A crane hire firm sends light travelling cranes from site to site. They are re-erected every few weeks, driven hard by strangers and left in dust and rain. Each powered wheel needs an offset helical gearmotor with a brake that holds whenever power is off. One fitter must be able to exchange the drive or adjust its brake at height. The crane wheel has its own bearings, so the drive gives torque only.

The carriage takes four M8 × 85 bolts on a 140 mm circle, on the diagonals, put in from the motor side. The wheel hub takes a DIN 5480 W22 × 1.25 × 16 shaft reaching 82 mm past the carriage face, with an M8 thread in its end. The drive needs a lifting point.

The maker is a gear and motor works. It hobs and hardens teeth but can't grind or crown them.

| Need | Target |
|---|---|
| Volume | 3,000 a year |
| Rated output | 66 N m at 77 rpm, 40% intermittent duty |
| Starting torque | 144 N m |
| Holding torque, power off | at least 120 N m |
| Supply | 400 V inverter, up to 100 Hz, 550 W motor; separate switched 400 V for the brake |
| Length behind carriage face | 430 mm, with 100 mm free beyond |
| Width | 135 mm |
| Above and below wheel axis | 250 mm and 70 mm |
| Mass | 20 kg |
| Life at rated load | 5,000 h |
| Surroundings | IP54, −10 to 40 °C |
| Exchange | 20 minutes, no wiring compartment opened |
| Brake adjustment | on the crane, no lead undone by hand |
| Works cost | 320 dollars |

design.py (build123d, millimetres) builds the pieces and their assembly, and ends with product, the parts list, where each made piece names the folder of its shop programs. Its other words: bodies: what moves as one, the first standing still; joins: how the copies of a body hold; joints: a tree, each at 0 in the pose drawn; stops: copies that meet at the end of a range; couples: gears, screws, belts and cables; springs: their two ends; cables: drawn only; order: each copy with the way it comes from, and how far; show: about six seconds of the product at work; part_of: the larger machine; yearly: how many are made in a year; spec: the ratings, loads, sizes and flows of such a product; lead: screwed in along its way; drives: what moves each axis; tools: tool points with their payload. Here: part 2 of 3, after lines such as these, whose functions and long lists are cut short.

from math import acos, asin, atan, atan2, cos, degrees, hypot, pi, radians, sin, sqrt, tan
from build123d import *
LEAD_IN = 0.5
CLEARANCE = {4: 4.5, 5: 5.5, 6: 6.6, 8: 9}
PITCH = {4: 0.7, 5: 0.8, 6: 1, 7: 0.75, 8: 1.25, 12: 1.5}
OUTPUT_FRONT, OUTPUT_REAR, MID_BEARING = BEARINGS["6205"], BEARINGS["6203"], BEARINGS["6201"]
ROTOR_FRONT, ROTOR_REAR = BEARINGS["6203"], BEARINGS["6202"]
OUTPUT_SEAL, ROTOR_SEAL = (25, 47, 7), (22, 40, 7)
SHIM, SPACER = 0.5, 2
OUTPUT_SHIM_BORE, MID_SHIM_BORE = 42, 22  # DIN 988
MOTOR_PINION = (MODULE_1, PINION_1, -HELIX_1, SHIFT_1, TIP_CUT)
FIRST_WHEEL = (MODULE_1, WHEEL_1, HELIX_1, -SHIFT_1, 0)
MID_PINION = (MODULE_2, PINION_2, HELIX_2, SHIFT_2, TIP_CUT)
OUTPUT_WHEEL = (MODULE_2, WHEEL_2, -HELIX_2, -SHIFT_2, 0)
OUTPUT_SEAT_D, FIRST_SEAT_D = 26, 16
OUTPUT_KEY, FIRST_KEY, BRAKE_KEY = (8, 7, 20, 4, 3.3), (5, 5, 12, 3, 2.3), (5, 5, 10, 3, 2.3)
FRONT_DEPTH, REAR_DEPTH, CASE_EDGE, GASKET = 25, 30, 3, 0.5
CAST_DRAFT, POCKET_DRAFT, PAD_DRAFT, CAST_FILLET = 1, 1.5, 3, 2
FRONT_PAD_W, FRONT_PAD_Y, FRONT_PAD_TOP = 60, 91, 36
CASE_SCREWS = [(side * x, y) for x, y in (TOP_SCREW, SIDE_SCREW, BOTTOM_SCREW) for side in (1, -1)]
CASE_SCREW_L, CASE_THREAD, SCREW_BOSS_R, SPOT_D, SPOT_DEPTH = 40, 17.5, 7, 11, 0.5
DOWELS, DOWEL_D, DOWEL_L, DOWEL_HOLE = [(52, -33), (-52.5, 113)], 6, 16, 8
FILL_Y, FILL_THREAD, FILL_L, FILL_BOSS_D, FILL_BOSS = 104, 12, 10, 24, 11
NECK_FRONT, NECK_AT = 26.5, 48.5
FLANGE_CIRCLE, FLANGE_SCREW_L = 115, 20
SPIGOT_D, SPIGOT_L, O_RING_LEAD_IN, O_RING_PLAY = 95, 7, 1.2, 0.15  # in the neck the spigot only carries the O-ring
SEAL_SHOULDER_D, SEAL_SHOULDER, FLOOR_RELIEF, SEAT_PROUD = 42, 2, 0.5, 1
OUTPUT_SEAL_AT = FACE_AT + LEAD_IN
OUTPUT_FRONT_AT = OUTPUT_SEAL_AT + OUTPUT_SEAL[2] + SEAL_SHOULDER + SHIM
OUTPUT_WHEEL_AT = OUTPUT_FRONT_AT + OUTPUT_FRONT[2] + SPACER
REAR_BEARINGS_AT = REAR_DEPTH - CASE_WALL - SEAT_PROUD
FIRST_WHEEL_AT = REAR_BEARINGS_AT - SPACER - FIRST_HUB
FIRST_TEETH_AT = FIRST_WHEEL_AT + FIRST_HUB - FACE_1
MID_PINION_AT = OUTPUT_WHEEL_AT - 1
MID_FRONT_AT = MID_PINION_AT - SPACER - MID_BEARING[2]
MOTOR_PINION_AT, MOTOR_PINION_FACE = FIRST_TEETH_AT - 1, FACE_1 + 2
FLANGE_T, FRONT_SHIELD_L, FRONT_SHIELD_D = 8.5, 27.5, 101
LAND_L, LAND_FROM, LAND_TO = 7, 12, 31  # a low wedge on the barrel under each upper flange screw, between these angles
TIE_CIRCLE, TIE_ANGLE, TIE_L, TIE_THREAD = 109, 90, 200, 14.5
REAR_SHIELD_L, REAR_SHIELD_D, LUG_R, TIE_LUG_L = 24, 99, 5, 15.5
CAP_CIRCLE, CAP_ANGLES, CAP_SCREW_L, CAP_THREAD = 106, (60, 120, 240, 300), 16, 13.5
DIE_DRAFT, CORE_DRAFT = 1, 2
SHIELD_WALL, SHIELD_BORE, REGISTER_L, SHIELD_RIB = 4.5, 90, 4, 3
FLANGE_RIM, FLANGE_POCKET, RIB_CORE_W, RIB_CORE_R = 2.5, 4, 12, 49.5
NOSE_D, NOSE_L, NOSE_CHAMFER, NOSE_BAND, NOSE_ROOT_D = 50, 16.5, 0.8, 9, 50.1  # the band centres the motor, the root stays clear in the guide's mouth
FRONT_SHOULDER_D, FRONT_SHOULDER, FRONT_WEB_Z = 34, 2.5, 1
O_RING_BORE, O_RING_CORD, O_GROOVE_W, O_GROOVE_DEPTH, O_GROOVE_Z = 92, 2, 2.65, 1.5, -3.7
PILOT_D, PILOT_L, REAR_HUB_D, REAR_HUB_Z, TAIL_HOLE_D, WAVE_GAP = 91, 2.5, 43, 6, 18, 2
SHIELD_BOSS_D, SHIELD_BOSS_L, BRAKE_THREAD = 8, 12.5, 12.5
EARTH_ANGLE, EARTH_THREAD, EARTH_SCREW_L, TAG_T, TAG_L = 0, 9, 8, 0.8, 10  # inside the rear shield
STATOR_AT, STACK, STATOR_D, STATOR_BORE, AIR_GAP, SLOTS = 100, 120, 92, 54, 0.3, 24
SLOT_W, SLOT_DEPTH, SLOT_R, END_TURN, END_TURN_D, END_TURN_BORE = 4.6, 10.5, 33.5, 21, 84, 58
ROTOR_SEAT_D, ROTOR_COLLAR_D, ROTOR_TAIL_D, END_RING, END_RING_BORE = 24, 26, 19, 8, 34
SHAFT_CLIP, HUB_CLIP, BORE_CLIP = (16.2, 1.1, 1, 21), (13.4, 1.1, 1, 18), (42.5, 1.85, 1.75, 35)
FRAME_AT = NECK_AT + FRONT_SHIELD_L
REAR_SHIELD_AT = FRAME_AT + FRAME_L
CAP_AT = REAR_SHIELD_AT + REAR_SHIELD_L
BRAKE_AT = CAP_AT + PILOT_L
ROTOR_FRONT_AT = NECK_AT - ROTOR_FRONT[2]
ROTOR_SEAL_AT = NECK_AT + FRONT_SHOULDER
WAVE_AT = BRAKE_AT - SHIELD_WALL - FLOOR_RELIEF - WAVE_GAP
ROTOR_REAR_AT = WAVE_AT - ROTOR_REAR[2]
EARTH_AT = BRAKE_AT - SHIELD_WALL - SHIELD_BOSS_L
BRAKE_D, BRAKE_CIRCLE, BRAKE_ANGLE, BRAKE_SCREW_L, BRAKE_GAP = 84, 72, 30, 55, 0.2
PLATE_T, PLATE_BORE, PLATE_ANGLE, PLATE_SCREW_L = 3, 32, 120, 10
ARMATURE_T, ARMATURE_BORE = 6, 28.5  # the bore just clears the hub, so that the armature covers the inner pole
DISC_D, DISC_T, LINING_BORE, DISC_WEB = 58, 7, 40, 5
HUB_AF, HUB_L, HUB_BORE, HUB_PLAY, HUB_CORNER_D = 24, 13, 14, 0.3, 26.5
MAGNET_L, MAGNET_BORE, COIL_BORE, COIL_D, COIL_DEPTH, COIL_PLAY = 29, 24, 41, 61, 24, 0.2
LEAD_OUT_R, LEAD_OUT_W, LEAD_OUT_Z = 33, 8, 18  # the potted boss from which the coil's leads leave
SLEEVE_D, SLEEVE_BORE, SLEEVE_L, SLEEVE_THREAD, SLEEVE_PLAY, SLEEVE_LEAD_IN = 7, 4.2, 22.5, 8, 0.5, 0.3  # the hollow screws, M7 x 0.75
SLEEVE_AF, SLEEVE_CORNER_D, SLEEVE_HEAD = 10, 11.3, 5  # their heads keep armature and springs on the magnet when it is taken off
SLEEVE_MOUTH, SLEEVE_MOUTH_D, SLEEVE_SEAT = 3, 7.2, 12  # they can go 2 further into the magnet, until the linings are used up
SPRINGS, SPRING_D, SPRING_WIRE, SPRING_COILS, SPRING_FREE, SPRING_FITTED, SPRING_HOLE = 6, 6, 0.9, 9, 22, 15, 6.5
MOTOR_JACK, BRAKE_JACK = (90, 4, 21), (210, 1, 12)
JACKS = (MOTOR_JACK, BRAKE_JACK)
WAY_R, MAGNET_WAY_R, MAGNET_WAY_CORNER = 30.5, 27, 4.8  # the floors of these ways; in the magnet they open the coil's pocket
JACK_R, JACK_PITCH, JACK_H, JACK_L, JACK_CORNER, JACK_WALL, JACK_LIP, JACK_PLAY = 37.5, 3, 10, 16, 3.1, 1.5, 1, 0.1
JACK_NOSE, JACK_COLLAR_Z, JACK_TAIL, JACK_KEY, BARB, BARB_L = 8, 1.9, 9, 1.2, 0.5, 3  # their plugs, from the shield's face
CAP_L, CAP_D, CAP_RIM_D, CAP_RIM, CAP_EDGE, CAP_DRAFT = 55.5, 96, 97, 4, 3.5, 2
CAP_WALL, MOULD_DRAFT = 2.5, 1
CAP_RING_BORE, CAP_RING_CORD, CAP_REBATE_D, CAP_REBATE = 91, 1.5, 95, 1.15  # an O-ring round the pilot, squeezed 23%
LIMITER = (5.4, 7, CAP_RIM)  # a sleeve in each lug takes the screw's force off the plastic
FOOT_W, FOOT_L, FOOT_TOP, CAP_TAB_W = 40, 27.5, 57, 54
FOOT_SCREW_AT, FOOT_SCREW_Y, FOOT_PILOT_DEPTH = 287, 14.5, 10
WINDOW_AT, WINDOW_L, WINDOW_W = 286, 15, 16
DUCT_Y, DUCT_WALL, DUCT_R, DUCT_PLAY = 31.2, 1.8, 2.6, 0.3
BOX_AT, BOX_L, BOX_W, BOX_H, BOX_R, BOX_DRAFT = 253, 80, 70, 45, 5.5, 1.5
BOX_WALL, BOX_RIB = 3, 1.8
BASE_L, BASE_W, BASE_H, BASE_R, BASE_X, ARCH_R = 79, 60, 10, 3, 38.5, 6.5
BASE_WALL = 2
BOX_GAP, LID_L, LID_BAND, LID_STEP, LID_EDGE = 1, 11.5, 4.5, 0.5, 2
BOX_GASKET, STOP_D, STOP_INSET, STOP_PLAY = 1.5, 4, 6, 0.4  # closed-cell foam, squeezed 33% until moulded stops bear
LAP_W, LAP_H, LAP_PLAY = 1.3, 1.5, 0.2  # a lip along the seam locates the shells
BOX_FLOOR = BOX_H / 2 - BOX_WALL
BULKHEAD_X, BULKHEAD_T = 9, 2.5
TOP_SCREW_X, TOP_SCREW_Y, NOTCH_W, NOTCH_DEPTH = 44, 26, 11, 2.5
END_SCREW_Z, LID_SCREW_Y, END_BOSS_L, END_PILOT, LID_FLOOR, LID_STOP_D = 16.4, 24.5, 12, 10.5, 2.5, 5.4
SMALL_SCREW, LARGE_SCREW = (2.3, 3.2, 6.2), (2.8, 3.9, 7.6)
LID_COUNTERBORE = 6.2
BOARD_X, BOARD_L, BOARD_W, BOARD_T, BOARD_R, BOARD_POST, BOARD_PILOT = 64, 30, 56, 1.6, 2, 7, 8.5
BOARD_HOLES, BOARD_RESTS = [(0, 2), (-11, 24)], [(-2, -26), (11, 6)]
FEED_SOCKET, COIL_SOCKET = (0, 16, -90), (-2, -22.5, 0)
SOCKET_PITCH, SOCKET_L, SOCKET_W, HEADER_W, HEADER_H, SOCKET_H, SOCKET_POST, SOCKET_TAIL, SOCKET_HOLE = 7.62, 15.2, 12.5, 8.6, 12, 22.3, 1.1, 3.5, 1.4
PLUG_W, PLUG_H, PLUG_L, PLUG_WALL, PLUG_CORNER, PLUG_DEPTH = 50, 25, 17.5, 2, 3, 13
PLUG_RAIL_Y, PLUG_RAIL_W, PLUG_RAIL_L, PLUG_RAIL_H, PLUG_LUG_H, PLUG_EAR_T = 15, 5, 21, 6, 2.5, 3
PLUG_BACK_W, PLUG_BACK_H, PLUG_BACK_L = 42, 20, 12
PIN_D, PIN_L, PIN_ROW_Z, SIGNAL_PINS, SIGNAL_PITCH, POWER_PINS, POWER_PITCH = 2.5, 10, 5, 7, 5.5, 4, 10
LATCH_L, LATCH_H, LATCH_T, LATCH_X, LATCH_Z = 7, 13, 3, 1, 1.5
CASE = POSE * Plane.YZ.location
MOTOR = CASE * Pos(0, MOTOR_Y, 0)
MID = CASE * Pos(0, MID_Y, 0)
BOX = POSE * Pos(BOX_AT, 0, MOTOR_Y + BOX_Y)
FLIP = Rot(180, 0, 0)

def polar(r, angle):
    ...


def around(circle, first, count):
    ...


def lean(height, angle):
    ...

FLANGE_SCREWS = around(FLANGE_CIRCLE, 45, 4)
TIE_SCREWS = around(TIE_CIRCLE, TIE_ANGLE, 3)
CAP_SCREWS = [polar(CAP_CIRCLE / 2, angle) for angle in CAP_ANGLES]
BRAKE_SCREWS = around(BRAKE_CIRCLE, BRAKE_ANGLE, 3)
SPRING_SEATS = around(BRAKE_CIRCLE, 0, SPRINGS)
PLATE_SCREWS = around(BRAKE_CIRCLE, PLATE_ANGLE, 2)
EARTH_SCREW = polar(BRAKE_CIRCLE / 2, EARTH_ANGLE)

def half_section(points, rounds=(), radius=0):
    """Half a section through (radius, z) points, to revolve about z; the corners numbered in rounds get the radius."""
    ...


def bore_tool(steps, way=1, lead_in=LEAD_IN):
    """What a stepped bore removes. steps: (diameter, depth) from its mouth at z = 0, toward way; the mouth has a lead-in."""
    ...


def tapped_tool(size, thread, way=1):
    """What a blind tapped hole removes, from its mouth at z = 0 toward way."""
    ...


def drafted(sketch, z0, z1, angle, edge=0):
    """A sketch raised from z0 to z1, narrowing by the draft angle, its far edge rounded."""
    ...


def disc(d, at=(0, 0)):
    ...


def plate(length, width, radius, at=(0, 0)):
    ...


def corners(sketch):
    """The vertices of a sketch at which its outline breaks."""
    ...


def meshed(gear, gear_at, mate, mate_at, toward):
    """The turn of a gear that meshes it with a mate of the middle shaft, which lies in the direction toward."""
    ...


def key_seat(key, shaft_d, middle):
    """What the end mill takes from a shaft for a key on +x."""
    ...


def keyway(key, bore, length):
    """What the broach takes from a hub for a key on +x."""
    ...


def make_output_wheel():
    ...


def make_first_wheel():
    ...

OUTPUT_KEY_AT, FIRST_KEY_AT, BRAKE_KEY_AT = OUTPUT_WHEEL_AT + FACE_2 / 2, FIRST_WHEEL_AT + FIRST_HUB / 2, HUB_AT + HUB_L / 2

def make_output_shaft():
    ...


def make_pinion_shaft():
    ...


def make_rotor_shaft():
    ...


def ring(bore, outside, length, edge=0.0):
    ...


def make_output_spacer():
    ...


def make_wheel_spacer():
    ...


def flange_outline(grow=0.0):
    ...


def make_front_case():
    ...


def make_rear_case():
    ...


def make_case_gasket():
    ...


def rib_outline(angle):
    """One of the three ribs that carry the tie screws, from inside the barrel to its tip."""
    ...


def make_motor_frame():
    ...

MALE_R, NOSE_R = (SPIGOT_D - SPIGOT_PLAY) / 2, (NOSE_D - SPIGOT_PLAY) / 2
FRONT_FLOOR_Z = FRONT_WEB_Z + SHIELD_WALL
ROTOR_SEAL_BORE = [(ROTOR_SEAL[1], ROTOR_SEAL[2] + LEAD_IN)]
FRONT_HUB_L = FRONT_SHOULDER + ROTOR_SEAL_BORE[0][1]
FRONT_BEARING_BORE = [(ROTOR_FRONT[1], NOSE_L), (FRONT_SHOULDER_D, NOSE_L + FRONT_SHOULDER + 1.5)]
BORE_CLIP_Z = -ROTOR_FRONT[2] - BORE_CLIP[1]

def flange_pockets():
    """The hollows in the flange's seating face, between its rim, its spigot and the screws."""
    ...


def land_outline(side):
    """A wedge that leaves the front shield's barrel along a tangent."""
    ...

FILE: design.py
def front_shield_casting(stock=0.0):
    """The front shield before it is bored and drilled; stock is left on the nose, both spigots and their faces."""
    end, r = FRONT_SHIELD_L + REGISTER_L + stock, SHIELD_BORE / 2
    with BuildPart() as shield:
        add(drafted(flange_outline(), -stock, FLANGE_T, DIE_DRAFT))
        add(drafted(disc(FRONT_SHIELD_D + 2 * lean(FRONT_SHIELD_L - FLANGE_T, 2 * CORE_DRAFT)), FLANGE_T, FRONT_SHIELD_L + stock, 2 * CORE_DRAFT))
        for side in (1, -1):
            add(drafted(land_outline(side), FLANGE_T, FLANGE_T + LAND_L, DIE_DRAFT))
        for k in range(3):
            add(drafted(Pos(*polar(0.4, TIE_ANGLE + 120 * k)) * rib_outline(TIE_ANGLE + 120 * k), -stock, FRONT_SHIELD_L + stock, DIE_DRAFT))
        spigot = 2 * MALE_R + 3 * stock
        add(drafted(disc(spigot), 0, -SPIGOT_L, CORE_DRAFT if stock else 0))
        add(drafted(disc(spigot), FRONT_SHIELD_L, end, CORE_DRAFT if stock else 0))
        add(drafted(disc(SPIGOT_D - 2 * SHIELD_WALL), -SPIGOT_L, FRONT_WEB_Z, CORE_DRAFT, 1), mode=Mode.SUBTRACT)  # room for the case's guide ring
        add(drafted(disc(2 * NOSE_R + 3 * stock), FRONT_WEB_Z, -NOSE_L - stock, DIE_DRAFT if stock else 0))
        hub, top = NOSE_D / 2, FRONT_HUB_L + stock
        room = [(0, end + 1), (0, top), (hub - lean(top - FRONT_FLOOR_Z, CORE_DRAFT), top), (hub, FRONT_FLOOR_Z), (r - lean(end - FRONT_FLOOR_Z, CORE_DRAFT), FRONT_FLOOR_Z), (r, end), (r, end + 1)]
        revolve(half_section(room, (3, 4), 1.5), Axis.Z, mode=Mode.SUBTRACT)
        for angle in range(0, 360, 60):
            add(drafted(Rot(0, 0, angle) * plate(r - hub + 4, SHIELD_RIB + 0.6, 1, ((r + hub) / 2, 0)), FRONT_FLOOR_Z - 1, FRONT_HUB_L - LEAD_IN, CORE_DRAFT))
        for k in range(3):  # the tie ribs are cored out from inside
            add(drafted(Rot(0, 0, TIE_ANGLE + 120 * k) * plate(RIB_CORE_W, RIB_CORE_W, 3, (RIB_CORE_R - RIB_CORE_W / 2, 0)), end, FRONT_FLOOR_Z - 1, CORE_DRAFT, 1), mode=Mode.SUBTRACT)
        for pocket in flange_pockets().faces():
            add(drafted(pocket, -stock, FLANGE_POCKET, PAD_DRAFT), mode=Mode.SUBTRACT)
    return shield.part


def make_front_shield():
    with BuildPart() as shield:
        add(front_shield_casting())
        chamfer([e for e in shield.edges().filter_by(GeomType.CIRCLE) if abs(e.radius - MALE_R) < 0.01 and not -1 < e.arc_center.Z < FRONT_SHIELD_L + 1], LEAD_IN)
        with Locations((0, 0, O_GROOVE_Z - O_GROOVE_W / 2)):
            add(ring(SPIGOT_D - 2 * O_GROOVE_DEPTH, SPIGOT_D + 1, O_GROOVE_W), mode=Mode.SUBTRACT)
        chamfer(shield.edges().group_by(Axis.Z)[0], NOSE_CHAMFER)
        extrude(Pos(0, 0, FRONT_WEB_Z) * disc(NOSE_ROOT_D), NOSE_BAND - NOSE_L - FRONT_WEB_Z)
        with Locations((0, 0, -NOSE_L)):
            add(bore_tool(FRONT_BEARING_BORE), mode=Mode.SUBTRACT)
        with Locations((0, 0, BORE_CLIP_Z)):
            add(ring(ROTOR_FRONT[1] - 1, BORE_CLIP[0], BORE_CLIP[1]), mode=Mode.SUBTRACT)
        with Locations((0, 0, FRONT_HUB_L)):
            add(bore_tool(ROTOR_SEAL_BORE, -1), mode=Mode.SUBTRACT)
        with Locations(*[(x, y, FLANGE_T) for x, y in FLANGE_SCREWS]):
            Hole(CLEARANCE[6] / 2)
            Cylinder(SPOT_D / 2 + 0.5, FRONT_SHIELD_L, align=(Align.CENTER, Align.CENTER, Align.MIN), mode=Mode.SUBTRACT)
        with Locations(*TIE_SCREWS):
            Hole((5 - PITCH[5]) / 2)
        with Locations(*[(x, y, FRONT_SHIELD_L) for x, y in TIE_SCREWS]):
            Hole(5 / 2, TIE_THREAD)
    return shield.part


REAR_FACE_Z = REAR_SHIELD_L + PILOT_L
REAR_FLOOR_Z = REAR_FACE_Z - SHIELD_WALL
REAR_SEAT_DEPTH = WAVE_AT + WAVE_GAP - REAR_SHIELD_AT - REAR_HUB_Z
REAR_BEARING_BORE = [(ROTOR_REAR[1], REAR_SEAT_DEPTH), (ROTOR_REAR[1] - 9, REAR_SEAT_DEPTH + FLOOR_RELIEF), (TAIL_HOLE_D, REAR_FACE_Z)]


def lug_outline(circle, angle):
    """A round-nosed lug that stands out from a barrel."""
    root = REAR_SHIELD_D / 2 - 3
    with BuildSketch() as lug:
        with Locations((circle / 2, 0)):
            Circle(LUG_R)
            Rectangle(circle / 2 - root, 2 * LUG_R, align=(Align.MAX, Align.CENTER))
    return Rot(0, 0, angle) * lug.sketch


def lugged(d, lugs):
    """A barrel's outline with lugs (circle, angle) blended into it."""
    with BuildSketch() as outline:
        Circle(d / 2)
        for circle, angle in lugs:
            add(lug_outline(circle, angle))
        fillet(corners(outline.sketch_local), 2)
    return outline.sketch


def jack_place(jack):
    return Rot(0, 0, jack[0] - 90) * Pos(0, JACK_R, 0)


def jack_width(jack):
    return JACK_H + (jack[1] - 2) * JACK_PITCH


def jack_outline(jack, grow=0.0):
    return plate(jack_width(jack) + 2 * grow, JACK_H + 2 * grow, JACK_CORNER + grow)


def rear_shield_casting(stock=0.0):
    """The rear shield before it is bored and drilled; stock is left on the spigot, the pilot and their faces."""
    r, start = SHIELD_BORE / 2, -REGISTER_L - stock
    cap_lugs, tie_lugs = [(CAP_CIRCLE, angle) for angle in CAP_ANGLES], [(TIE_CIRCLE, TIE_ANGLE + 120 * k) for k in range(3)]
    with BuildPart() as shield:
        add(drafted(lugged(REAR_SHIELD_D, cap_lugs), -stock, REAR_SHIELD_L + stock, DIE_DRAFT))
        add(drafted(lugged(REAR_SHIELD_D, tie_lugs), -stock, TIE_LUG_L, DIE_DRAFT))
        add(drafted(disc(2 * MALE_R + 3 * stock), 0, start, CORE_DRAFT if stock else 0))
        add(drafted(disc(PILOT_D + 3 * stock), REAR_SHIELD_L, REAR_FACE_Z + stock, CORE_DRAFT if stock else 0))
        hub, nose = REAR_HUB_D / 2, REAR_HUB_Z - stock
        room = [(0, start - 1), (0, nose), (hub, nose), (hub + lean(REAR_FLOOR_Z - nose, CORE_DRAFT), REAR_FLOOR_Z), (r - lean(REAR_FLOOR_Z - start, CORE_DRAFT), REAR_FLOOR_Z), (r, start), (r, start - 1)]
        revolve(half_section(room, (3, 4), 1), Axis.Z, mode=Mode.SUBTRACT)
        for place in (*BRAKE_SCREWS, *PLATE_SCREWS, EARTH_SCREW):
            angle = degrees(atan2(place[1], place[0]))
            add(drafted(disc(SHIELD_BOSS_D + 0.8, place), REAR_FLOOR_Z + 1, REAR_FLOOR_Z - SHIELD_BOSS_L, CORE_DRAFT))
            add(drafted(Rot(0, 0, angle) * plate(r - hub + 4, SHIELD_RIB + 0.6, 1, ((r + hub) / 2, 0)), REAR_FLOOR_Z + 1, REAR_FLOOR_Z - SHIELD_BOSS_L + 2, CORE_DRAFT))
    return shield.part


def make_rear_shield():
    with BuildPart() as shield:
        add(rear_shield_casting())
        chamfer(shield.edges().group_by(Axis.Z)[0].sort_by(SortBy.RADIUS)[-1], LEAD_IN)
        chamfer(shield.edges().group_by(Axis.Z)[-1], LEAD_IN)
        with Locations((0, 0, REAR_HUB_Z)):
            add(bore_tool(REAR_BEARING_BORE), mode=Mode.SUBTRACT)
        with Locations(*TIE_SCREWS):
            Hole(CLEARANCE[5] / 2)
        with Locations(*[(x, y, REAR_SHIELD_L) for x, y in CAP_SCREWS]):
            add(tapped_tool(5, CAP_THREAD, -1), mode=Mode.SUBTRACT)
        with Locations(*[(x, y, REAR_FACE_Z) for x, y in (*BRAKE_SCREWS, *PLATE_SCREWS)]):
            add(tapped_tool(4, BRAKE_THREAD, -1), mode=Mode.SUBTRACT)
        with Locations((*EARTH_SCREW, REAR_FACE_Z)):
            CounterBoreHole(4 / 2, CLEARANCE[4] / 2, SHIELD_WALL + SHIELD_BOSS_L - EARTH_THREAD)
        for jack in JACKS:
            extrude(Pos(0, 0, REAR_FLOOR_Z) * jack_place(jack) * jack_outline(jack, JACK_PLAY), SHIELD_WALL, mode=Mode.SUBTRACT)
    return shield.part


# ================================================================ brake
def brake_ways(floor=WAY_R, corner=1):
    """The open ways through the brake's rim, for the duct of the plug box and for the coil's leads."""
    with BuildSketch() as ways:
        for angle, _, width in JACKS:
            with PolarLocations(floor, 1, angle):
                RectangleRounded(BRAKE_D / 2, width, corner, align=(Align.MIN, Align.CENTER))
    return ways.sketch


def make_friction_plate():
    with BuildPart() as piece:
        with BuildSketch() as outline:
            Circle(BRAKE_D / 2)
            add(brake_ways(), mode=Mode.SUBTRACT)
            fillet(corners(outline.sketch_local), 1)
            Circle(PLATE_BORE / 2, mode=Mode.SUBTRACT)
            with Locations(*BRAKE_SCREWS, *PLATE_SCREWS):
                Circle(CLEARANCE[4] / 2, mode=Mode.SUBTRACT)
        extrude(amount=PLATE_T)
    return piece.part


def make_armature():
    with BuildPart() as piece:
        with BuildSketch() as outline:
            Circle(BRAKE_D / 2)
            with PolarLocations(BRAKE_CIRCLE / 2 + SLEEVE_D / 2, 3, BRAKE_ANGLE):
                SlotCenterToCenter(SLEEVE_D, SLEEVE_D + SLEEVE_PLAY, mode=Mode.SUBTRACT)
            add(brake_ways(), mode=Mode.SUBTRACT)
            fillet(corners(outline.sketch_local), 1)
            Circle(ARMATURE_BORE / 2, mode=Mode.SUBTRACT)
        extrude(amount=ARMATURE_T)
    return piece.part


def disc_bore():
    with BuildSketch() as bore:
        RegularPolygon((HUB_AF + HUB_PLAY) / 2, 6, major_radius=False)
        fillet(bore.vertices(), 1)
    return bore.sketch


def moulded_disc(stock=0.0):
    """The brake disc; stock is left on both linings."""
    step, r, lining = (DISC_T - DISC_WEB) / 2, DISC_D / 2, LINING_BORE / 2
    half = [(0, step), (lining - step, step), (lining + stock, -stock), (r - lean(DISC_T / 2 + stock, CORE_DRAFT), -stock)]
    with BuildPart() as piece:
        revolve(half_section([*half, (r, DISC_T / 2), *[(x, DISC_T - z) for x, z in reversed(half)]]), Axis.Z)
        extrude(disc_bore(), DISC_T, mode=Mode.SUBTRACT)
    return piece.part


def make_brake_disc():
    return moulded_disc()


HUB_POINTS = [(HUB_BORE / 2 + 0.2, 0), (HUB_AF / 2 - LEAD_IN, 0), (HUB_CORNER_D / 2, 2), (HUB_CORNER_D / 2, HUB_L - 2), (HUB_AF / 2 - LEAD_IN, HUB_L), (HUB_BORE / 2, HUB_L), (HUB_BORE / 2, 0.2)]


def make_brake_hub():
    with BuildPart() as hub:
        revolve(half_section(HUB_POINTS), Axis.Z)
        with BuildSketch():
            RegularPolygon(HUB_AF / 2, 6, major_radius=False)
        extrude(amount=HUB_L, mode=Mode.INTERSECT)
        add(keyway(BRAKE_KEY, HUB_BORE, HUB_L), mode=Mode.SUBTRACT)
    return hub.part


MAGNET = (MAGNET_BORE, BRAKE_D, MAGNET_L, LEAD_IN)


def make_brake_body():
    with BuildPart() as body:
        add(ring(*MAGNET))
        add(ring(COIL_BORE, COIL_D, COIL_DEPTH), mode=Mode.SUBTRACT)
        extrude(brake_ways(MAGNET_WAY_R, MAGNET_WAY_CORNER), MAGNET_L, mode=Mode.SUBTRACT)
        with Locations(*BRAKE_SCREWS):
            Hole(CLEARANCE[4] / 2)
            add(tapped_tool(SLEEVE_D, SLEEVE_SEAT), mode=Mode.SUBTRACT)
            add(bore_tool([(SLEEVE_MOUTH_D, SLEEVE_MOUTH)]), mode=Mode.SUBTRACT)
        with Locations(*SPRING_SEATS):
            add(bore_tool([(SPRING_HOLE, SPRING_FITTED - BRAKE_GAP)]), mode=Mode.SUBTRACT)
    return body.part


def sleeve_head():
    """The outline of a hollow screw's head before its flats are trimmed."""
    flat, corner = SLEEVE_AF / 2 - 0.2, SLEEVE_CORNER_D / 2
    return [(flat, 0), (corner, LEAD_IN), (corner, SLEEVE_HEAD - LEAD_IN), (flat, SLEEVE_HEAD)]


def make_brake_sleeve():
    r, bore = SLEEVE_D / 2, SLEEVE_BORE / 2
    with BuildPart() as sleeve:
        revolve(half_section([(bore, 0), *sleeve_head(), (r, SLEEVE_HEAD), (r, SLEEVE_L - LEAD_IN), (r - LEAD_IN, SLEEVE_L), (bore + SLEEVE_LEAD_IN, SLEEVE_L), (bore, SLEEVE_L - SLEEVE_LEAD_IN)]), Axis.Z)
        with BuildSketch():
            RegularPolygon(SLEEVE_AF / 2, 6, major_radius=False)
        extrude(amount=SLEEVE_L, mode=Mode.INTERSECT)
    return sleeve.part


def make_brake_spring():
    return ring(SPRING_D - 2 * SPRING_WIRE, SPRING_D, SPRING_FITTED)


# ================================================================ cap and plug box
CAP_BORE = PILOT_D + 0.3
FOOT_PLANE = Plane(origin=(0, FOOT_TOP, 0), x_dir=(0, 0, 1), z_dir=(0, 1, 0))


def duct_outline(x, grow=0.0):
    return plate(WINDOW_L + 2 * (DUCT_WALL + grow), WINDOW_W + 2 * (DUCT_WALL + grow), DUCT_R + grow, (x, 0))


def cap_room():
    """The inside of the cap, with the rebate for its O-ring."""
    with BuildPart() as room:
        add(drafted(disc(CAP_BORE), 0, CAP_L - CAP_WALL, CAP_DRAFT, CAP_EDGE - CAP_WALL))
        add(drafted(disc(CAP_REBATE_D), 0, CAP_REBATE, CAP_DRAFT))
    return room.part


def foot_room():
    """The hollow of the cap's foot, with the way for the duct and the pilots of two screws."""
    pilot, _, boss = LARGE_SCREW
    screws = [(FOOT_SCREW_AT - CAP_AT, side * FOOT_SCREW_Y) for side in (1, -1)]
    length, width = FOOT_L - CAP_RIM - CAP_WALL + 1, FOOT_W - 2 * CAP_WALL
    with BuildSketch() as outline:
        add(plate(length, width, 2, (CAP_RIM - 1 + length / 2, 0)))
        for x, y in screws:
            with Locations((x, y * 1.25)):
                SlotCenterToCenter(FOOT_SCREW_Y / 2, boss, rotation=90, mode=Mode.SUBTRACT)
        fillet(corners(outline.sketch_local), 1)
    with BuildPart() as room:
        add(FOOT_PLANE * drafted(outline.sketch, 0, -FOOT_TOP / 3, MOULD_DRAFT))
        add(drafted(disc(CAP_D), 0, CAP_L, CAP_DRAFT), mode=Mode.SUBTRACT)
        add(FOOT_PLANE * drafted(duct_outline(WINDOW_AT - CAP_AT, DUCT_PLAY), 0, -FOOT_TOP / 3, MOULD_DRAFT))
        for place in screws:
            add(FOOT_PLANE * drafted(disc(pilot + 0.1, place), 0, -FOOT_PILOT_DEPTH, MOULD_DRAFT / 2))
    return room.part


def make_cap():
    with BuildPart() as cap:
        add(drafted(disc(CAP_D), 0, CAP_L, CAP_DRAFT, CAP_EDGE))
        with BuildSketch(mode=Mode.PRIVATE) as rim:
            add(lugged(CAP_RIM_D, [(CAP_CIRCLE, angle) for angle in CAP_ANGLES]))
            Rectangle(CAP_TAB_W, FOOT_TOP + 1, align=(Align.CENTER, Align.MIN))
        add(drafted(rim.sketch, 0, CAP_RIM, MOULD_DRAFT))
        split(bisect_by=FOOT_PLANE, keep=Keep.BOTTOM)
        with BuildSketch(Plane.XZ):
            Trapezoid(FOOT_W + 2 * lean(FOOT_L, MOULD_DRAFT), FOOT_L, 90 - MOULD_DRAFT, align=(Align.CENTER, Align.MIN))
        extrude(amount=-FOOT_TOP)
        add(cap_room(), mode=Mode.SUBTRACT)
        add(foot_room(), mode=Mode.SUBTRACT)
        with Locations(*CAP_SCREWS):
            Hole(LIMITER[1] / 2)
    return cap.part


WINDOW = (WINDOW_AT - BOX_AT, 0)
FOOT_SCREWS = [(FOOT_SCREW_AT - BOX_AT, side * FOOT_SCREW_Y) for side in (1, -1)]
TOP_SCREWS = [(TOP_SCREW_X, side * TOP_SCREW_Y) for side in (1, -1)]
LID_SCREWS = [(sy * LID_SCREW_Y, sz * END_SCREW_Z) for sy in (1, -1) for sz in (1, -1)]
BASE_STOPS = [(BASE_X + sx * (BASE_L / 2 - STOP_INSET), sy * (BASE_W / 2 - STOP_INSET)) for sx in (1, -1) for sy in (1, -1)]
BOARD_SCREWS = [(BOARD_X + x, y) for x, y in BOARD_HOLES]
BOARD_Z = BOARD_POST - BOX_FLOOR


def tie_arch(r, length):
    """The arch in the base over the top tie screw."""
    with BuildPart() as vault:
        with Locations((length, 0, TIE_CIRCLE / 2 - FOOT_TOP)):
            Cylinder(r, BASE_L / 2, rotation=(0, 90, 0), align=(Align.CENTER, Align.CENTER, Align.MAX))
    return vault.part


def base_room():
    """The hollow of the base and its duct, round its bosses and arch, with the holes through its floor."""
    _, hole, boss = LARGE_SCREW
    with BuildPart() as room:
        add(drafted(plate(BASE_L - 2 * BASE_WALL, BASE_W - 2 * BASE_WALL, BASE_R - 1, (BASE_X, 0)), BASE_H, BASE_WALL, MOULD_DRAFT, 0.8))
        add(tie_arch(ARCH_R + BASE_WALL, CAP_AT - BOX_AT + BASE_WALL), mode=Mode.SUBTRACT)
        for place in FOOT_SCREWS:
            add(drafted(disc(boss + 0.4, place), 0, BASE_H, MOULD_DRAFT), mode=Mode.SUBTRACT)
            add(drafted(disc(hole + 0.2, place), BASE_H + BOX_GAP, 0, MOULD_DRAFT / 2))
        for place in BASE_STOPS:
            add(drafted(disc(STOP_D + 0.3, place), 0, BASE_H, MOULD_DRAFT), mode=Mode.SUBTRACT)
        add(drafted(duct_outline(WINDOW[0], -DUCT_WALL), BASE_WALL, DUCT_Y + DUCT_WALL - FOOT_TOP, MOULD_DRAFT, 0.5))
    return room.part


def plug_window(x0):
    """The opening for the motor plug in the duct's front wall, from x0 on."""
    with BuildPart() as window:
        with BuildSketch(Plane.YZ.offset(x0)):
            with Locations((0, JACK_R - FOOT_TOP)):
                add(jack_outline(MOTOR_JACK, 2 * JACK_PLAY - JACK_WALL))
        extrude(amount=WINDOW[0] - x0)
    return window.part


def make_box_base():
    with BuildPart() as base:
        add(drafted(plate(BASE_L, BASE_W, BASE_R, (BASE_X, 0)), BASE_H, 0, MOULD_DRAFT))
        for places, d in ((FOOT_SCREWS, LARGE_SCREW[2]), (BASE_STOPS, STOP_D - 0.1)):
            for place in places:
                add(drafted(disc(d, place), BASE_H, BASE_H + BOX_GAP, MOULD_DRAFT))
        add(drafted(duct_outline(WINDOW[0]), 0, DUCT_Y - FOOT_TOP, MOULD_DRAFT, 1))
        add(tie_arch(ARCH_R, CAP_AT - BOX_AT), mode=Mode.SUBTRACT)
        add(base_room(), mode=Mode.SUBTRACT)
        add(plug_window(0), mode=Mode.SUBTRACT)
    return base.part


def make_base_gasket():
    with BuildPart() as gasket:
        with BuildSketch():
            add(plate(BASE_L, BASE_W, BASE_R, (BASE_X, 0)))
            add(plate(WINDOW_L, WINDOW_W, 3, WINDOW), mode=Mode.SUBTRACT)
            for places, d in ((FOOT_SCREWS, LARGE_SCREW[2]), (BASE_STOPS, STOP_D)):
                with Locations(*places):
                    Circle((d + STOP_PLAY) / 2, mode=Mode.SUBTRACT)
        extrude(amount=BOX_GASKET)
    return gasket.part

def trough(width, height, radius, x0, x1, side):
    """One half of the box's section, drafted from the seam, from x0 to x1; side is 1 above the seam and -1 below."""
    narrow = width / 2 - lean(height, BOX_DRAFT)
    with BuildPart() as half:
        with BuildSketch(Plane.YZ.offset(x0)) as outline:
            Polygon((-width / 2, 0), (width / 2, 0), (narrow, side * height), (-narrow, side * height), align=None)
            fillet([v for v in outline.vertices() if abs(v.Y) > 1], radius)
        extrude(amount=x1 - x0, dir=(1, 0, 0))
    return half.part


def end_boss(x0, x1, y, side):
    """A boss for a screw along x, which stands on a shell's floor."""
    r, height = SMALL_SCREW[2] / 2, BOX_FLOOR + 1 - END_SCREW_Z + SMALL_SCREW[2] / 2
    with BuildPart() as boss:
        add(drafted(plate(x1 - x0, 2 * r + 0.3, 0.5, ((x0 + x1) / 2, y)), side * (BOX_FLOOR + 1), side * (BOX_FLOOR + 1 - height), MOULD_DRAFT))
    return boss.part


def laps(play=0.0):
    """The lips that stand up from the inside of the lower shell's long walls."""
    width = 2 * (LAP_W + play)
    with BuildPart() as lips:
        for y in (BOX_W / 2 - BOX_WALL, BOX_WALL - BOX_W / 2):
            add(drafted(plate(BOX_L + 4, width, 0.3, (BOX_L / 2 + BULKHEAD_X + 2 - play, y)), 0, LAP_H + play, CORE_DRAFT))
        Box(BOX_L, BOX_W, BOX_H, align=(Align.MIN, Align.CENTER, Align.CENTER), mode=Mode.INTERSECT)
        Box(3 * BOX_L, BOX_W - 2 * BOX_WALL - 2 * play, BOX_H, mode=Mode.SUBTRACT)
    return lips.part


def notch_outline(x, y, grow=0.0):
    """The notch in which the head of a shell screw lies; it is open to the side."""
    with BuildSketch() as notch:
        with Locations((x, y * (1 + NOTCH_W / 2 / TOP_SCREW_Y))):
            SlotCenterToCenter(NOTCH_W, NOTCH_W + 2 * grow, rotation=90)
    return notch.sketch


def shell_room(side):
    """The inside of a shell, round its bulkhead and bosses, with the holes along z."""
    pilot, hole, boss = LARGE_SCREW
    floor = side * BOX_FLOOR
    with BuildPart() as room:
        add(trough(BOX_W - 2 * BOX_WALL, BOX_FLOOR, BOX_R - BOX_WALL, 0, BOX_L, side))
        with BuildPart(mode=Mode.SUBTRACT):
            with BuildSketch(Plane.XZ):
                Polygon((BULKHEAD_X + 0.2, 0), (BULKHEAD_X + BULKHEAD_T - 0.2, 0), (BULKHEAD_X + BULKHEAD_T, floor), (BULKHEAD_X, floor), align=None)
            extrude(amount=BOX_W / 2, both=True)
            add(trough(PLUG_BACK_W + 1, PLUG_BACK_H / 2 + 0.2, 1, 0, BOX_L, side), mode=Mode.SUBTRACT)
        add(end_boss(BULKHEAD_X + 1, BULKHEAD_X + END_BOSS_L, 0, side), mode=Mode.SUBTRACT)
        for y in (LID_SCREW_Y, -LID_SCREW_Y):
            add(end_boss(BOX_L - END_BOSS_L, BOX_L + 1, y, side), mode=Mode.SUBTRACT)
        for x, y in TOP_SCREWS:
            add(drafted(disc(boss + 0.6, (x, y)), floor, 0, MOULD_DRAFT), mode=Mode.SUBTRACT)
            add(drafted(plate(BOX_RIB + 0.4, BOX_W / 2 - TOP_SCREW_Y, 0.3, (x, y / abs(y) * (BOX_W / 2 + TOP_SCREW_Y) / 2)), floor, side, MOULD_DRAFT), mode=Mode.SUBTRACT)
            if side > 0:
                add(drafted(notch_outline(x, y, CAP_WALL), floor + 1, floor - NOTCH_DEPTH, MOULD_DRAFT), mode=Mode.SUBTRACT)
                add(drafted(disc(hole + 0.4, (x, y)), 0, BOX_H / 2 - NOTCH_DEPTH, MOULD_DRAFT / 2))
            else:
                add(drafted(disc(pilot + 0.2, (x, y)), 0, floor - 0.5, MOULD_DRAFT / 2))
        if side > 0:
            add(laps(LAP_PLAY))
        else:
            for place in BOARD_SCREWS:
                add(drafted(disc(SMALL_SCREW[2] + 0.2, place), floor, BOARD_Z, MOULD_DRAFT), mode=Mode.SUBTRACT)
                add(drafted(disc(SMALL_SCREW[0] + 0.1, place), BOARD_Z, BOARD_Z - BOARD_PILOT, MOULD_DRAFT / 2))
            for x, y in BOARD_RESTS:
                add(drafted(disc(BOX_WALL, (BOARD_X + x, y)), floor, BOARD_Z, MOULD_DRAFT), mode=Mode.SUBTRACT)
            extrude(Pos(0, 0, floor) * plate(WINDOW_L, WINDOW_W, 3, WINDOW), -BOX_WALL)
            for place in FOOT_SCREWS:
                extrude(Pos(0, 0, floor) * disc(hole, place), -BOX_WALL)
    return room.part


def end_pilots(side):
    """The pilots along x in a shell: one for the plug, two for the lid."""
    with BuildPart() as front:
        add(Plane.YZ * drafted(disc(SMALL_SCREW[0] + 0.25, (0, side * END_SCREW_Z)), 0, BULKHEAD_X + END_PILOT, MOULD_DRAFT / 2))
    with BuildPart() as rear:
        for y in (LID_SCREW_Y, -LID_SCREW_Y):
            add(Plane.YZ * drafted(disc(SMALL_SCREW[0] + 0.1, (y, side * END_SCREW_Z)), BOX_L, BOX_L - END_PILOT, MOULD_DRAFT / 2))
    return front.part, rear.part


def shell(side):
    with BuildPart() as half:
        add(trough(BOX_W, BOX_H / 2, BOX_R, 0, BOX_L, side))
        add(shell_room(side), mode=Mode.SUBTRACT)
        add(end_pilots(side), mode=Mode.SUBTRACT)
        if side > 0:
            for place in TOP_SCREWS:
                add(drafted(notch_outline(*place), BOX_H / 2, BOX_H / 2 - NOTCH_DEPTH, MOULD_DRAFT), mode=Mode.SUBTRACT)
        else:
            add(laps())
    return half.part


def make_lower_shell():
    return shell(-1)


def make_upper_shell():
    return shell(1)


def lid_room():
    """The hollow of the lid round its four bosses, with their holes."""
    with BuildSketch() as outline:
        add(plate(BOX_W - 2 * CAP_WALL, BOX_H - 2 * CAP_WALL, BOX_R - CAP_WALL))
        with Locations(*LID_SCREWS):
            Circle(LID_COUNTERBORE / 2 + BOX_RIB, mode=Mode.SUBTRACT)
        fillet(corners(outline.sketch_local), 0.5)
    with BuildPart() as room:
        add(drafted(outline.sketch, 0, LID_L - CAP_WALL, MOULD_DRAFT))
        for place in LID_SCREWS:
            extrude(Pos(0, 0, -BOX_GAP) * disc(SMALL_SCREW[1], place), BOX_GAP + LID_FLOOR)
    return room.part


def make_box_lid():
    with BuildPart() as lid:
        add(drafted(plate(BOX_W + LID_STEP, BOX_H + LID_STEP, BOX_R), 0, LID_BAND, MOULD_DRAFT))
        add(drafted(plate(BOX_W - LID_STEP, BOX_H - LID_STEP, BOX_R), LID_BAND, LID_L, MOULD_DRAFT, LID_EDGE))
        for place in LID_SCREWS:
            add(drafted(disc(LID_STOP_D, place), 0, -BOX_GAP, MOULD_DRAFT))
        add(lid_room(), mode=Mode.SUBTRACT)
        for place in LID_SCREWS:
            add(drafted(disc(LID_COUNTERBORE + 0.3, place), LID_L, LID_FLOOR, MOULD_DRAFT), mode=Mode.SUBTRACT)
    return lid.part


def make_lid_gasket():
    with BuildPart() as gasket:
        with BuildSketch() as outline:
            add(plate(BOX_W - 1, BOX_H, BOX_R))
            add(plate(2 * LID_SCREW_Y - 10, BOX_H - 2 * BOX_WALL - 1, 1), mode=Mode.SUBTRACT)
            add(plate(BOX_W - 2 * BOX_WALL - 2, 2 * END_SCREW_Z - 10, 1), mode=Mode.SUBTRACT)
            fillet(corners(outline.sketch_local), 3)
            with Locations(*LID_SCREWS):
                Circle((LID_STOP_D + STOP_PLAY) / 2, mode=Mode.SUBTRACT)
        extrude(amount=BOX_GASKET)
    return gasket.part


def socket_poles(x, y, turn):
    """The places of a socket's poles, in the order of their numbers."""
    return [(x + u, y + v) for u, v in around(SOCKET_PITCH, turn + 180, 2)]


def make_rectifier_board():
    with BuildPart() as board:
        extrude(plate(BOARD_L, BOARD_W, BOARD_R), BOARD_T)
        with Locations(*BOARD_HOLES):
            Hole(SMALL_SCREW[1] / 2)
        with Locations(*socket_poles(*FEED_SOCKET), *socket_poles(*COIL_SOCKET)):
            Hole(SOCKET_HOLE / 2)
    return board.part


# ================================================================ bought parts
def inner_ring_d(bearing):
    return bearing[0] + 0.32 * (bearing[1] - bearing[0])


def ball_row(bearing, play=0.0):
    bore, outside, width = bearing
    with BuildPart() as row:
        with Locations((0, 0, width / 2)):
            Torus((bore + outside) / 4, 0.14 * (outside - bore) + play)
    return row.part


def make_inner_ring(bearing):
    with BuildPart() as race:
        add(ring(bearing[0], inner_ring_d(bearing), bearing[2], 0.3))
        add(ball_row(bearing, 0.03), mode=Mode.SUBTRACT)
    return race.part


def make_outer_ring(bearing):
    """With its shields, and its balls as one row"""
    bore, outside, width = bearing
    with BuildPart() as race:
        add(ring(inner_ring_d(bearing) + 0.4, outside, width))
        chamfer(race.edges().filter_by(GeomType.CIRCLE).group_by(SortBy.RADIUS)[-1], 0.3)
        with Locations((0, 0, 0), (0, 0, width - 0.4)):
            add(ring(bore, outside - 0.3 * (outside - bore), 0.4), mode=Mode.SUBTRACT)
        add(ball_row(bearing))
    return race.part


def make_shaft_seal(seal):
    """DIN 3760 AS: a dust lip at z = 0 and a sprung sealing lip behind it."""
    bore, outside, width = seal
    r0, r1 = bore / 2 - 0.1, outside / 2
    points = [(r0, 0.8), (r0 + 1.5, 0), (r1, 0), (r1, width - 0.6), (r1 - 0.4, width), (r1 - 1.8, width), (r1 - 1.8, 2), (r0 + 3, 2), (r0 + 3, width - 0.8), (r0 + 1, width - 0.8), (r0, width - 2), (r0 + 1.2, 2.2)]
    with BuildPart() as piece:
        revolve(half_section(points), Axis.Z)
    return piece.part


def make_o_ring(bore, cord):
    with BuildPart() as piece:
        Torus((bore + cord) / 2, cord / 2)
    return piece.part


def make_key(key):
    return key_seat(key, 2 * key[3], 0)


def make_circlip(clip):
    groove, _, thickness, other = clip
    with BuildPart() as piece:
        add(ring(min(groove, other), max(groove, other), thickness))
        Box(groove / 6, groove, 2 * thickness, align=(Align.CENTER, Align.MIN, Align.CENTER), mode=Mode.SUBTRACT)
    return piece.part


def make_wave_washer():
    """It is 3.2 high when free, and fills a gap of 2; drawn only 0.1 into each face"""
    outside, strip, crest = ROTOR_REAR[1] - 0.4, 0.4, WAVE_GAP / 2 + 0.1
    wave = [(x, WAVE_GAP / 2 + (crest - strip / 2) * cos(2 * pi * x / (outside - 3))) for x in (outside / 12 * k for k in range(-7, 8))]
    with BuildPart() as piece:
        with BuildSketch(Plane.XZ):
            with BuildLine():
                top = Spline(*[(x, z + strip / 2) for x, z in wave])
                bottom = Spline(*[(x, z - strip / 2) for x, z in wave])
                Line(top @ 0, bottom @ 0)
                Line(top @ 1, bottom @ 1)
            make_face()
        extrude(amount=outside, both=True)
        with Locations((0, 0, -1)):
            add(ring(outside - 5, outside, WAVE_GAP + 2), mode=Mode.INTERSECT)
    return piece.part


def make_socket_screw(size, length):
    head, key = {4: (7, 3), 5: (8.5, 4), 6: (10, 5)}[size]
    r, edge = size / 2, min(0.6, 0.12 * size)
    with BuildPart() as screw:
        revolve(half_section([(0, -length), (r - edge, -length), (r, edge - length), (r, 0), (head / 2, 0), (head / 2, 0.9 * size), (0.45 * head, size), (0, size)]), Axis.Z)
        with BuildSketch(Plane.XY.offset(size)):
            RegularPolygon(key / 2, 6, major_radius=False)
        extrude(amount=-0.55 * size, mode=Mode.SUBTRACT)
    return screw.part


def make_pan_screw(size, length, pointed=True):
    head, height = {2.9: (5.5, 2.4), 3.5: (6.6, 2.9), 4: (8, 3.1)}[size]
    tip = [(0.1 * size, -length), (size / 2, 0.8 * size - length)] if pointed else [(size / 2 - 0.45, -length), (size / 2, 0.45 - length)]
    with BuildPart() as screw:
        revolve(half_section([(0, -length), *tip, (size / 2, 0), (head / 2, 0), (head / 2, 0.55 * height), (head / 3, height), (0, height)]), Axis.Z)
        with Locations((0, 0, height)):
            for turn in (0, 90):
                Box(0.55 * head, 0.12 * head, height, rotation=(0, 0, turn), mode=Mode.SUBTRACT)
    return screw.part


def make_pin(d, length):
    with BuildPart() as pin:
        extrude(disc(d), length)
        chamfer(pin.edges().filter_by(GeomType.CIRCLE), d / 10)
    return pin.part


def make_fill_plug():
    with BuildPart() as plug:
        extrude(disc(FILL_THREAD), -FILL_L)
        chamfer(plug.edges().filter_by(GeomType.CIRCLE), 0.6)
        with BuildSketch():
            RegularPolygon(FILL_THREAD / 4, 6, major_radius=False)
        extrude(amount=-FILL_L / 2, mode=Mode.SUBTRACT)
    return plug.part


def stator_slots(play=0.0):
    with BuildSketch() as slots:
        with PolarLocations(SLOT_R, SLOTS):
            SlotOverall(SLOT_DEPTH - play, SLOT_W - play)
    return slots.sketch


def make_stator():
    with BuildPart() as core:
        with BuildSketch():
            Circle(STATOR_D / 2)
            Circle(STATOR_BORE / 2, mode=Mode.SUBTRACT)
            add(stator_slots(), mode=Mode.SUBTRACT)
            with PolarLocations(STATOR_BORE / 2, SLOTS):
                Rectangle(SLOT_W, SLOT_W / 2, mode=Mode.SUBTRACT)
        extrude(amount=STACK)
    return core.part


def make_winding():
    """Its coil sides in their slot liners, and both end turns."""
    with BuildPart() as winding:
        extrude(Pos(0, 0, -4) * stator_slots(0.1), STACK + 8)
        for near, far in ((-2, -END_TURN), (STACK + 2, STACK + END_TURN)):
            revolve(half_section([(END_TURN_BORE / 2 - 1, near), (END_TURN_D / 2, near), (END_TURN_D / 2, far), (END_TURN_BORE / 2, far)], (2, 3), 3), Axis.Z)
    return winding.part


def make_rotor():
    """The laminations with their die-cast cage and end rings."""
    d = STATOR_BORE - 2 * AIR_GAP
    with BuildPart() as rotor:
        add(ring(ROTOR_SEAT_D, d, STACK, 0.3))
        with Locations((0, 0, -END_RING), (0, 0, STACK)):
            add(ring(END_RING_BORE, d - 2, END_RING))
    return rotor.part


def make_thermal_switch():
    with BuildPart() as switch:
        extrude(disc(9), 4)
        fillet(switch.edges().sort_by(Axis.Z)[-1], 1)
    return switch.part


def make_brake_coil():
    with BuildPart() as coil:
        add(ring(COIL_BORE + COIL_PLAY, COIL_D - COIL_PLAY, COIL_DEPTH - 1, LEAD_IN))
        with Locations(Rot(0, 0, BRAKE_JACK[0]) * Pos(LEAD_OUT_R, 0, LEAD_OUT_Z - 1)):
            Box(LEAD_OUT_R - COIL_D / 2 + 1, LEAD_OUT_W, LEAD_OUT_W, align=(Align.MAX, Align.CENTER, Align.CENTER))
    return coil.part


def barbs(width, z, way):
    """A catch on either side of a housing; they hold at z and slope away toward way."""
    with BuildPart() as pair:
        with BuildSketch(Plane.XZ):
            Polygon((-width / 2 - BARB, z), (width / 2 + BARB, z), (width / 2, z + way * BARB_L), (-width / 2, z + way * BARB_L), align=None)
        extrude(amount=BARB_L / 2, both=True)
    return pair.part


def jack_nose(jack, play=0.0):
    """The outline of a plug, with the rib that keys it."""
    with BuildSketch() as nose:
        add(jack_outline(jack, play - JACK_WALL))
        with Locations((0, JACK_H / 2 - JACK_WALL)):
            Rectangle(JACK_KEY + 2 * play, JACK_KEY + 2 * play)
    return nose.sketch


def make_jack_socket(jack):
    """It snaps into the rear shield, whose face is z = 0; its crimp contacts are not drawn"""
    with BuildPart() as socket:
        extrude(jack_outline(jack), -JACK_L)
        extrude(jack_outline(jack, JACK_LIP), JACK_LIP)
        add(barbs(jack_width(jack), -SHIELD_WALL - JACK_PLAY, -1))
        extrude(Pos(0, 0, JACK_LIP) * jack_nose(jack, JACK_PLAY), -JACK_LIP - JACK_NOSE - LEAD_IN, mode=Mode.SUBTRACT)
        with Locations((0, 0, JACK_PLAY - JACK_LIP)):  # windows for a plug's latches
            Box(jack_width(jack), BARB_L + 2 * JACK_PLAY, BARB_L + 2 * JACK_PLAY, align=(Align.CENTER, Align.CENTER, Align.MAX), mode=Mode.SUBTRACT)
    return socket.part


def make_jack_plug(jack, catch_z, way):
    """Its latches hold at catch_z; its crimp contacts are not drawn"""
    with BuildPart() as plug:
        extrude(Pos(0, 0, JACK_COLLAR_Z) * jack_nose(jack), -JACK_COLLAR_Z - JACK_NOSE)
        chamfer(plug.edges().group_by(Axis.Z)[0], 0.4)
        extrude(Pos(0, 0, JACK_COLLAR_Z) * jack_outline(jack), JACK_LIP)
        extrude(jack_outline(jack, -JACK_WALL), JACK_TAIL)
        add(barbs(jack_width(jack) - 2 * JACK_WALL, catch_z, way))
    return plug.part


def make_motor_plug():
    """It floats in the duct's wall, and goes in and out with the cap."""
    return make_jack_plug(MOTOR_JACK, JACK_COLLAR_Z + JACK_LIP + DUCT_WALL + 3 * JACK_PLAY, 1)


def make_brake_plug():
    return make_jack_plug(BRAKE_JACK, -JACK_LIP, -1)


def make_earth_tag():
    with BuildPart() as tag:
        with BuildSketch():
            Circle(4)
            Rectangle(TAG_L, 3, align=(Align.MIN, Align.CENTER))
            Circle(2.15, mode=Mode.SUBTRACT)
        extrude(amount=TAG_T)
        extrude(Plane.YZ.offset(TAG_L) * disc(3.2, (0, 1.8)), -4.5)
    return tag.part


SIGNAL_YS = [(k - (SIGNAL_PINS - 1) / 2) * SIGNAL_PITCH for k in range(SIGNAL_PINS)]
POWER_YS = [(k - (POWER_PINS - 1) / 2) * POWER_PITCH for k in range(POWER_PINS)]
PINS = [(y, PIN_ROW_Z) for y in SIGNAL_YS] + [(y, -PIN_ROW_Z) for y in POWER_YS]
PIN_TIP = PLUG_DEPTH - PLUG_L - PIN_L


def make_plug_insert():
    """Its shoulder on the bulkhead is x = 0; the shroud is keyed by its rails and lugs."""
    with BuildPart() as plug:
        with BuildSketch(Plane.YZ) as shroud:
            Rectangle(PLUG_W, PLUG_H)
            chamfer(shroud.vertices(), PLUG_CORNER)
        extrude(amount=-PLUG_L)
        with BuildSketch(Plane.YZ.offset(-PLUG_L)):
            add(shroud.sketch_local)
            offset(amount=-PLUG_WALL, kind=Kind.INTERSECTION)
            Rectangle(PLUG_W, PLUG_WALL / 2, mode=Mode.SUBTRACT)
        extrude(amount=PLUG_DEPTH, mode=Mode.SUBTRACT)
        for side in (1, -1):
            extrude(Plane.YZ * plate(PLUG_RAIL_W, PLUG_RAIL_H + 1, 1, (side * PLUG_RAIL_Y, (1 - PLUG_H - PLUG_RAIL_H) / 2)), -PLUG_RAIL_L)
            extrude(Plane.YZ * plate(PLUG_RAIL_W + 3, 2 * PLUG_LUG_H - 1, 1, (side * PLUG_RAIL_Y, (PLUG_H + 1) / 2)), -PLUG_L - 2)
            with BuildSketch(Plane.YZ):
                with Locations((0, side * (END_SCREW_Z - 3))):
                    RectangleRounded(10, 2 * (BOX_FLOOR - END_SCREW_Z + 2.8), 2)
                with Locations((0, side * END_SCREW_Z)):
                    Circle(SMALL_SCREW[1] / 2, mode=Mode.SUBTRACT)
            extrude(amount=-PLUG_EAR_T)
        extrude(Plane.YZ * plate(PLUG_BACK_W, PLUG_BACK_H, 1.5), PLUG_BACK_L)
        with Locations(*[Plane.YZ * Pos(y, z) for y, z in PINS]):
            Hole(PIN_D / 2, PLUG_BACK_L)
    return plug.part


def make_plug_pin():
    with BuildPart() as pin:
        extrude(disc(PIN_D), PLUG_BACK_L - PIN_TIP)
        fillet(pin.edges().sort_by(Axis.Z)[0], 1)
    return pin.part


def make_plug_latch():
    with BuildPart() as latch:
        extrude(plate(LATCH_L, LATCH_H, 2), LATCH_T)
        extrude(Pos(0, 0, 1) * plate(LATCH_L - 4, LATCH_H - 6, 1), LATCH_T, mode=Mode.SUBTRACT)
    return latch.part


def make_board_socket():
    """A header with the leads' coded plug on it, as one piece"""
    with BuildPart() as socket:
        extrude(plate(SOCKET_L, HEADER_W, 0.3, (0, 0.5)), HEADER_H)
        extrude(Pos(0, 0, HEADER_H) * plate(SOCKET_L, SOCKET_W, 0.3), SOCKET_H - HEADER_H)
        with Locations(*[(x, y, -SOCKET_TAIL / 2) for x, y in socket_poles(0, 0, 0)]):
            Cylinder(SOCKET_POST / 2, SOCKET_TAIL)
    return socket.part


# ================================================================ assembly
OUTPUT = CASE * Rot(0, 0, meshed(OUTPUT_WHEEL, OUTPUT_WHEEL_AT, MID_PINION, MID_PINION_AT, 90))
ROTOR = MOTOR * Rot(0, 0, meshed(MOTOR_PINION, MOTOR_PINION_AT, FIRST_WHEEL, FIRST_TEETH_AT, -90))
PLUG = BOX * Pos(BULKHEAD_X, 0, 0)
LID = BOX * Plane.YZ.offset(BOX_L).location
BOARD = BOX * Pos(BOARD_X, 0, BOARD_Z)
TAG_TURN = EARTH_ANGLE + 90
TAG = MOTOR * Pos(*EARTH_SCREW, EARTH_AT) * Rot(0, 0, TAG_TURN) * FLIP
MOTOR_PORT, BRAKE_PORT = (MOTOR * Pos(0, 0, BRAKE_AT) * jack_place(jack) for jack in JACKS)
SWITCH_R, SWITCH_ANGLE = (END_TURN_D + END_TURN_BORE) / 4, -65
WINDING_END = STATOR_AT + STACK + END_TURN


def along(frame, station):
    return frame * Pos(0, 0, station)


if __name__ == "__main__":
    mid_inner, mid_outer = make_inner_ring(MID_BEARING), make_outer_ring(MID_BEARING)
    case_screw, flange_screw = make_socket_screw(6, CASE_SCREW_L), make_socket_screw(6, FLANGE_SCREW_L)
    tie_screw, cap_screw, brake_screw = make_socket_screw(5, TIE_L), make_socket_screw(5, CAP_SCREW_L), make_socket_screw(4, BRAKE_SCREW_L)
    foot_screw, shell_screw = make_pan_screw(3.5, 22), make_pan_screw(3.5, 32)
    end_screw, board_screw = make_pan_screw(2.9, 13), make_pan_screw(2.9, 9.5)
    dowel, sleeve, spring = make_pin(DOWEL_D, DOWEL_L), make_brake_sleeve(), make_brake_spring()
    pin, latch, limiter = make_plug_pin(), make_plug_latch(), ring(*LIMITER)
    plate_screw, board_socket = make_socket_screw(4, PLATE_SCREW_L), make_board_socket()
    assembly = Compound(children=[
        CASE * make_rear_case(),  # Rear case-1
        along(CASE, -GASKET) * make_front_case(),  # Front case-1
        along(CASE, -GASKET) * make_case_gasket(),  # Case gasket-1
        *[CASE * Pos(x, y, DOWEL_HOLE - DOWEL_L) * dowel for x, y in DOWELS],  # Dowel
        *[CASE * Pos(x, y, SPOT_DEPTH - FRONT_DEPTH - GASKET) * FLIP * case_screw for x, y in CASE_SCREWS],  # Case screw
        CASE * Pos(0, FILL_Y, LEAD_IN - FRONT_PAD_TOP - GASKET) * FLIP * make_fill_plug(),  # Fill plug-1
        along(CASE, OUTPUT_SEAL_AT) * make_shaft_seal(OUTPUT_SEAL),  # Output seal-1
        OUTPUT * make_output_shaft(),  # Output shaft-1
        along(OUTPUT, OUTPUT_WHEEL_AT) * make_output_wheel(),  # Output wheel-1
        OUTPUT * Pos(OUTPUT_SEAT_D / 2 - OUTPUT_KEY[3], 0, OUTPUT_KEY_AT) * make_key(OUTPUT_KEY),  # Output key-1
        along(OUTPUT, OUTPUT_WHEEL_AT - SPACER) * make_output_spacer(),  # Output spacer-1
        along(OUTPUT, OUTPUT_FRONT_AT) * make_inner_ring(OUTPUT_FRONT),  # Output front bearing inner-1
        along(CASE, OUTPUT_FRONT_AT) * make_outer_ring(OUTPUT_FRONT),  # Output front bearing outer-1
        along(OUTPUT, REAR_BEARINGS_AT) * make_inner_ring(OUTPUT_REAR),  # Output rear bearing inner-1
        along(CASE, REAR_BEARINGS_AT) * make_outer_ring(OUTPUT_REAR),  # Output rear bearing outer-1
        along(CASE, OUTPUT_FRONT_AT - SHIM) * ring(OUTPUT_SHIM_BORE, OUTPUT_FRONT[1] - 0.1, SHIM),  # Output shim-1
        MID * make_pinion_shaft(),  # Pinion shaft-1
        along(MID, FIRST_WHEEL_AT) * make_first_wheel(),  # First wheel-1
        MID * Pos(FIRST_SEAT_D / 2 - FIRST_KEY[3], 0, FIRST_KEY_AT) * make_key(FIRST_KEY),  # First wheel key-1
        along(MID, REAR_BEARINGS_AT - SPACER) * make_wheel_spacer(),  # Wheel spacer-1
        *[along(MID, station) * mid_inner for station in (MID_FRONT_AT, REAR_BEARINGS_AT)],  # Middle bearing inner
        *[along(MID, station) * mid_outer for station in (MID_FRONT_AT, REAR_BEARINGS_AT)],  # Middle bearing outer
        along(MID, MID_FRONT_AT - SHIM) * ring(MID_SHIM_BORE, MID_BEARING[1] - 0.1, SHIM),  # Middle shim-1
        along(MOTOR, NECK_AT) * make_front_shield(),  # Front shield-1
        *[MOTOR * Pos(x, y, NECK_AT + FLANGE_T) * flange_screw for x, y in FLANGE_SCREWS],  # Flange screw
        along(MOTOR, NECK_AT + O_GROOVE_Z) * make_o_ring(O_RING_BORE, O_RING_CORD),  # Spigot O-ring-1
        along(MOTOR, ROTOR_SEAL_AT + ROTOR_SEAL[2]) * FLIP * make_shaft_seal(ROTOR_SEAL),  # Rotor seal-1
        along(ROTOR, ROTOR_FRONT_AT) * make_inner_ring(ROTOR_FRONT),  # Rotor front bearing inner-1
        along(MOTOR, ROTOR_FRONT_AT) * make_outer_ring(ROTOR_FRONT),  # Rotor front bearing outer-1
        along(MOTOR, ROTOR_FRONT_AT - BORE_CLIP[2]) * make_circlip(BORE_CLIP),  # Bore circlip-1
        along(ROTOR, ROTOR_FRONT_AT - SHAFT_CLIP[2]) * make_circlip(SHAFT_CLIP),  # Shaft circlip-1
        ROTOR * make_rotor_shaft(),  # Rotor shaft-1
        along(ROTOR, STATOR_AT) * make_rotor(),  # Rotor-1
        along(MOTOR, FRAME_AT) * make_motor_frame(),  # Motor frame-1
        along(MOTOR, STATOR_AT) * make_stator(),  # Stator-1
        along(MOTOR, STATOR_AT) * make_winding(),  # Stator winding-1
        MOTOR * Pos(*polar(SWITCH_R, SWITCH_ANGLE), WINDING_END) * make_thermal_switch(),  # Thermal switch-1
        along(ROTOR, ROTOR_REAR_AT) * make_inner_ring(ROTOR_REAR),  # Rotor rear bearing inner-1
        along(MOTOR, ROTOR_REAR_AT) * make_outer_ring(ROTOR_REAR),  # Rotor rear bearing outer-1
        along(MOTOR, WAVE_AT) * make_wave_washer(),  # Wave washer-1
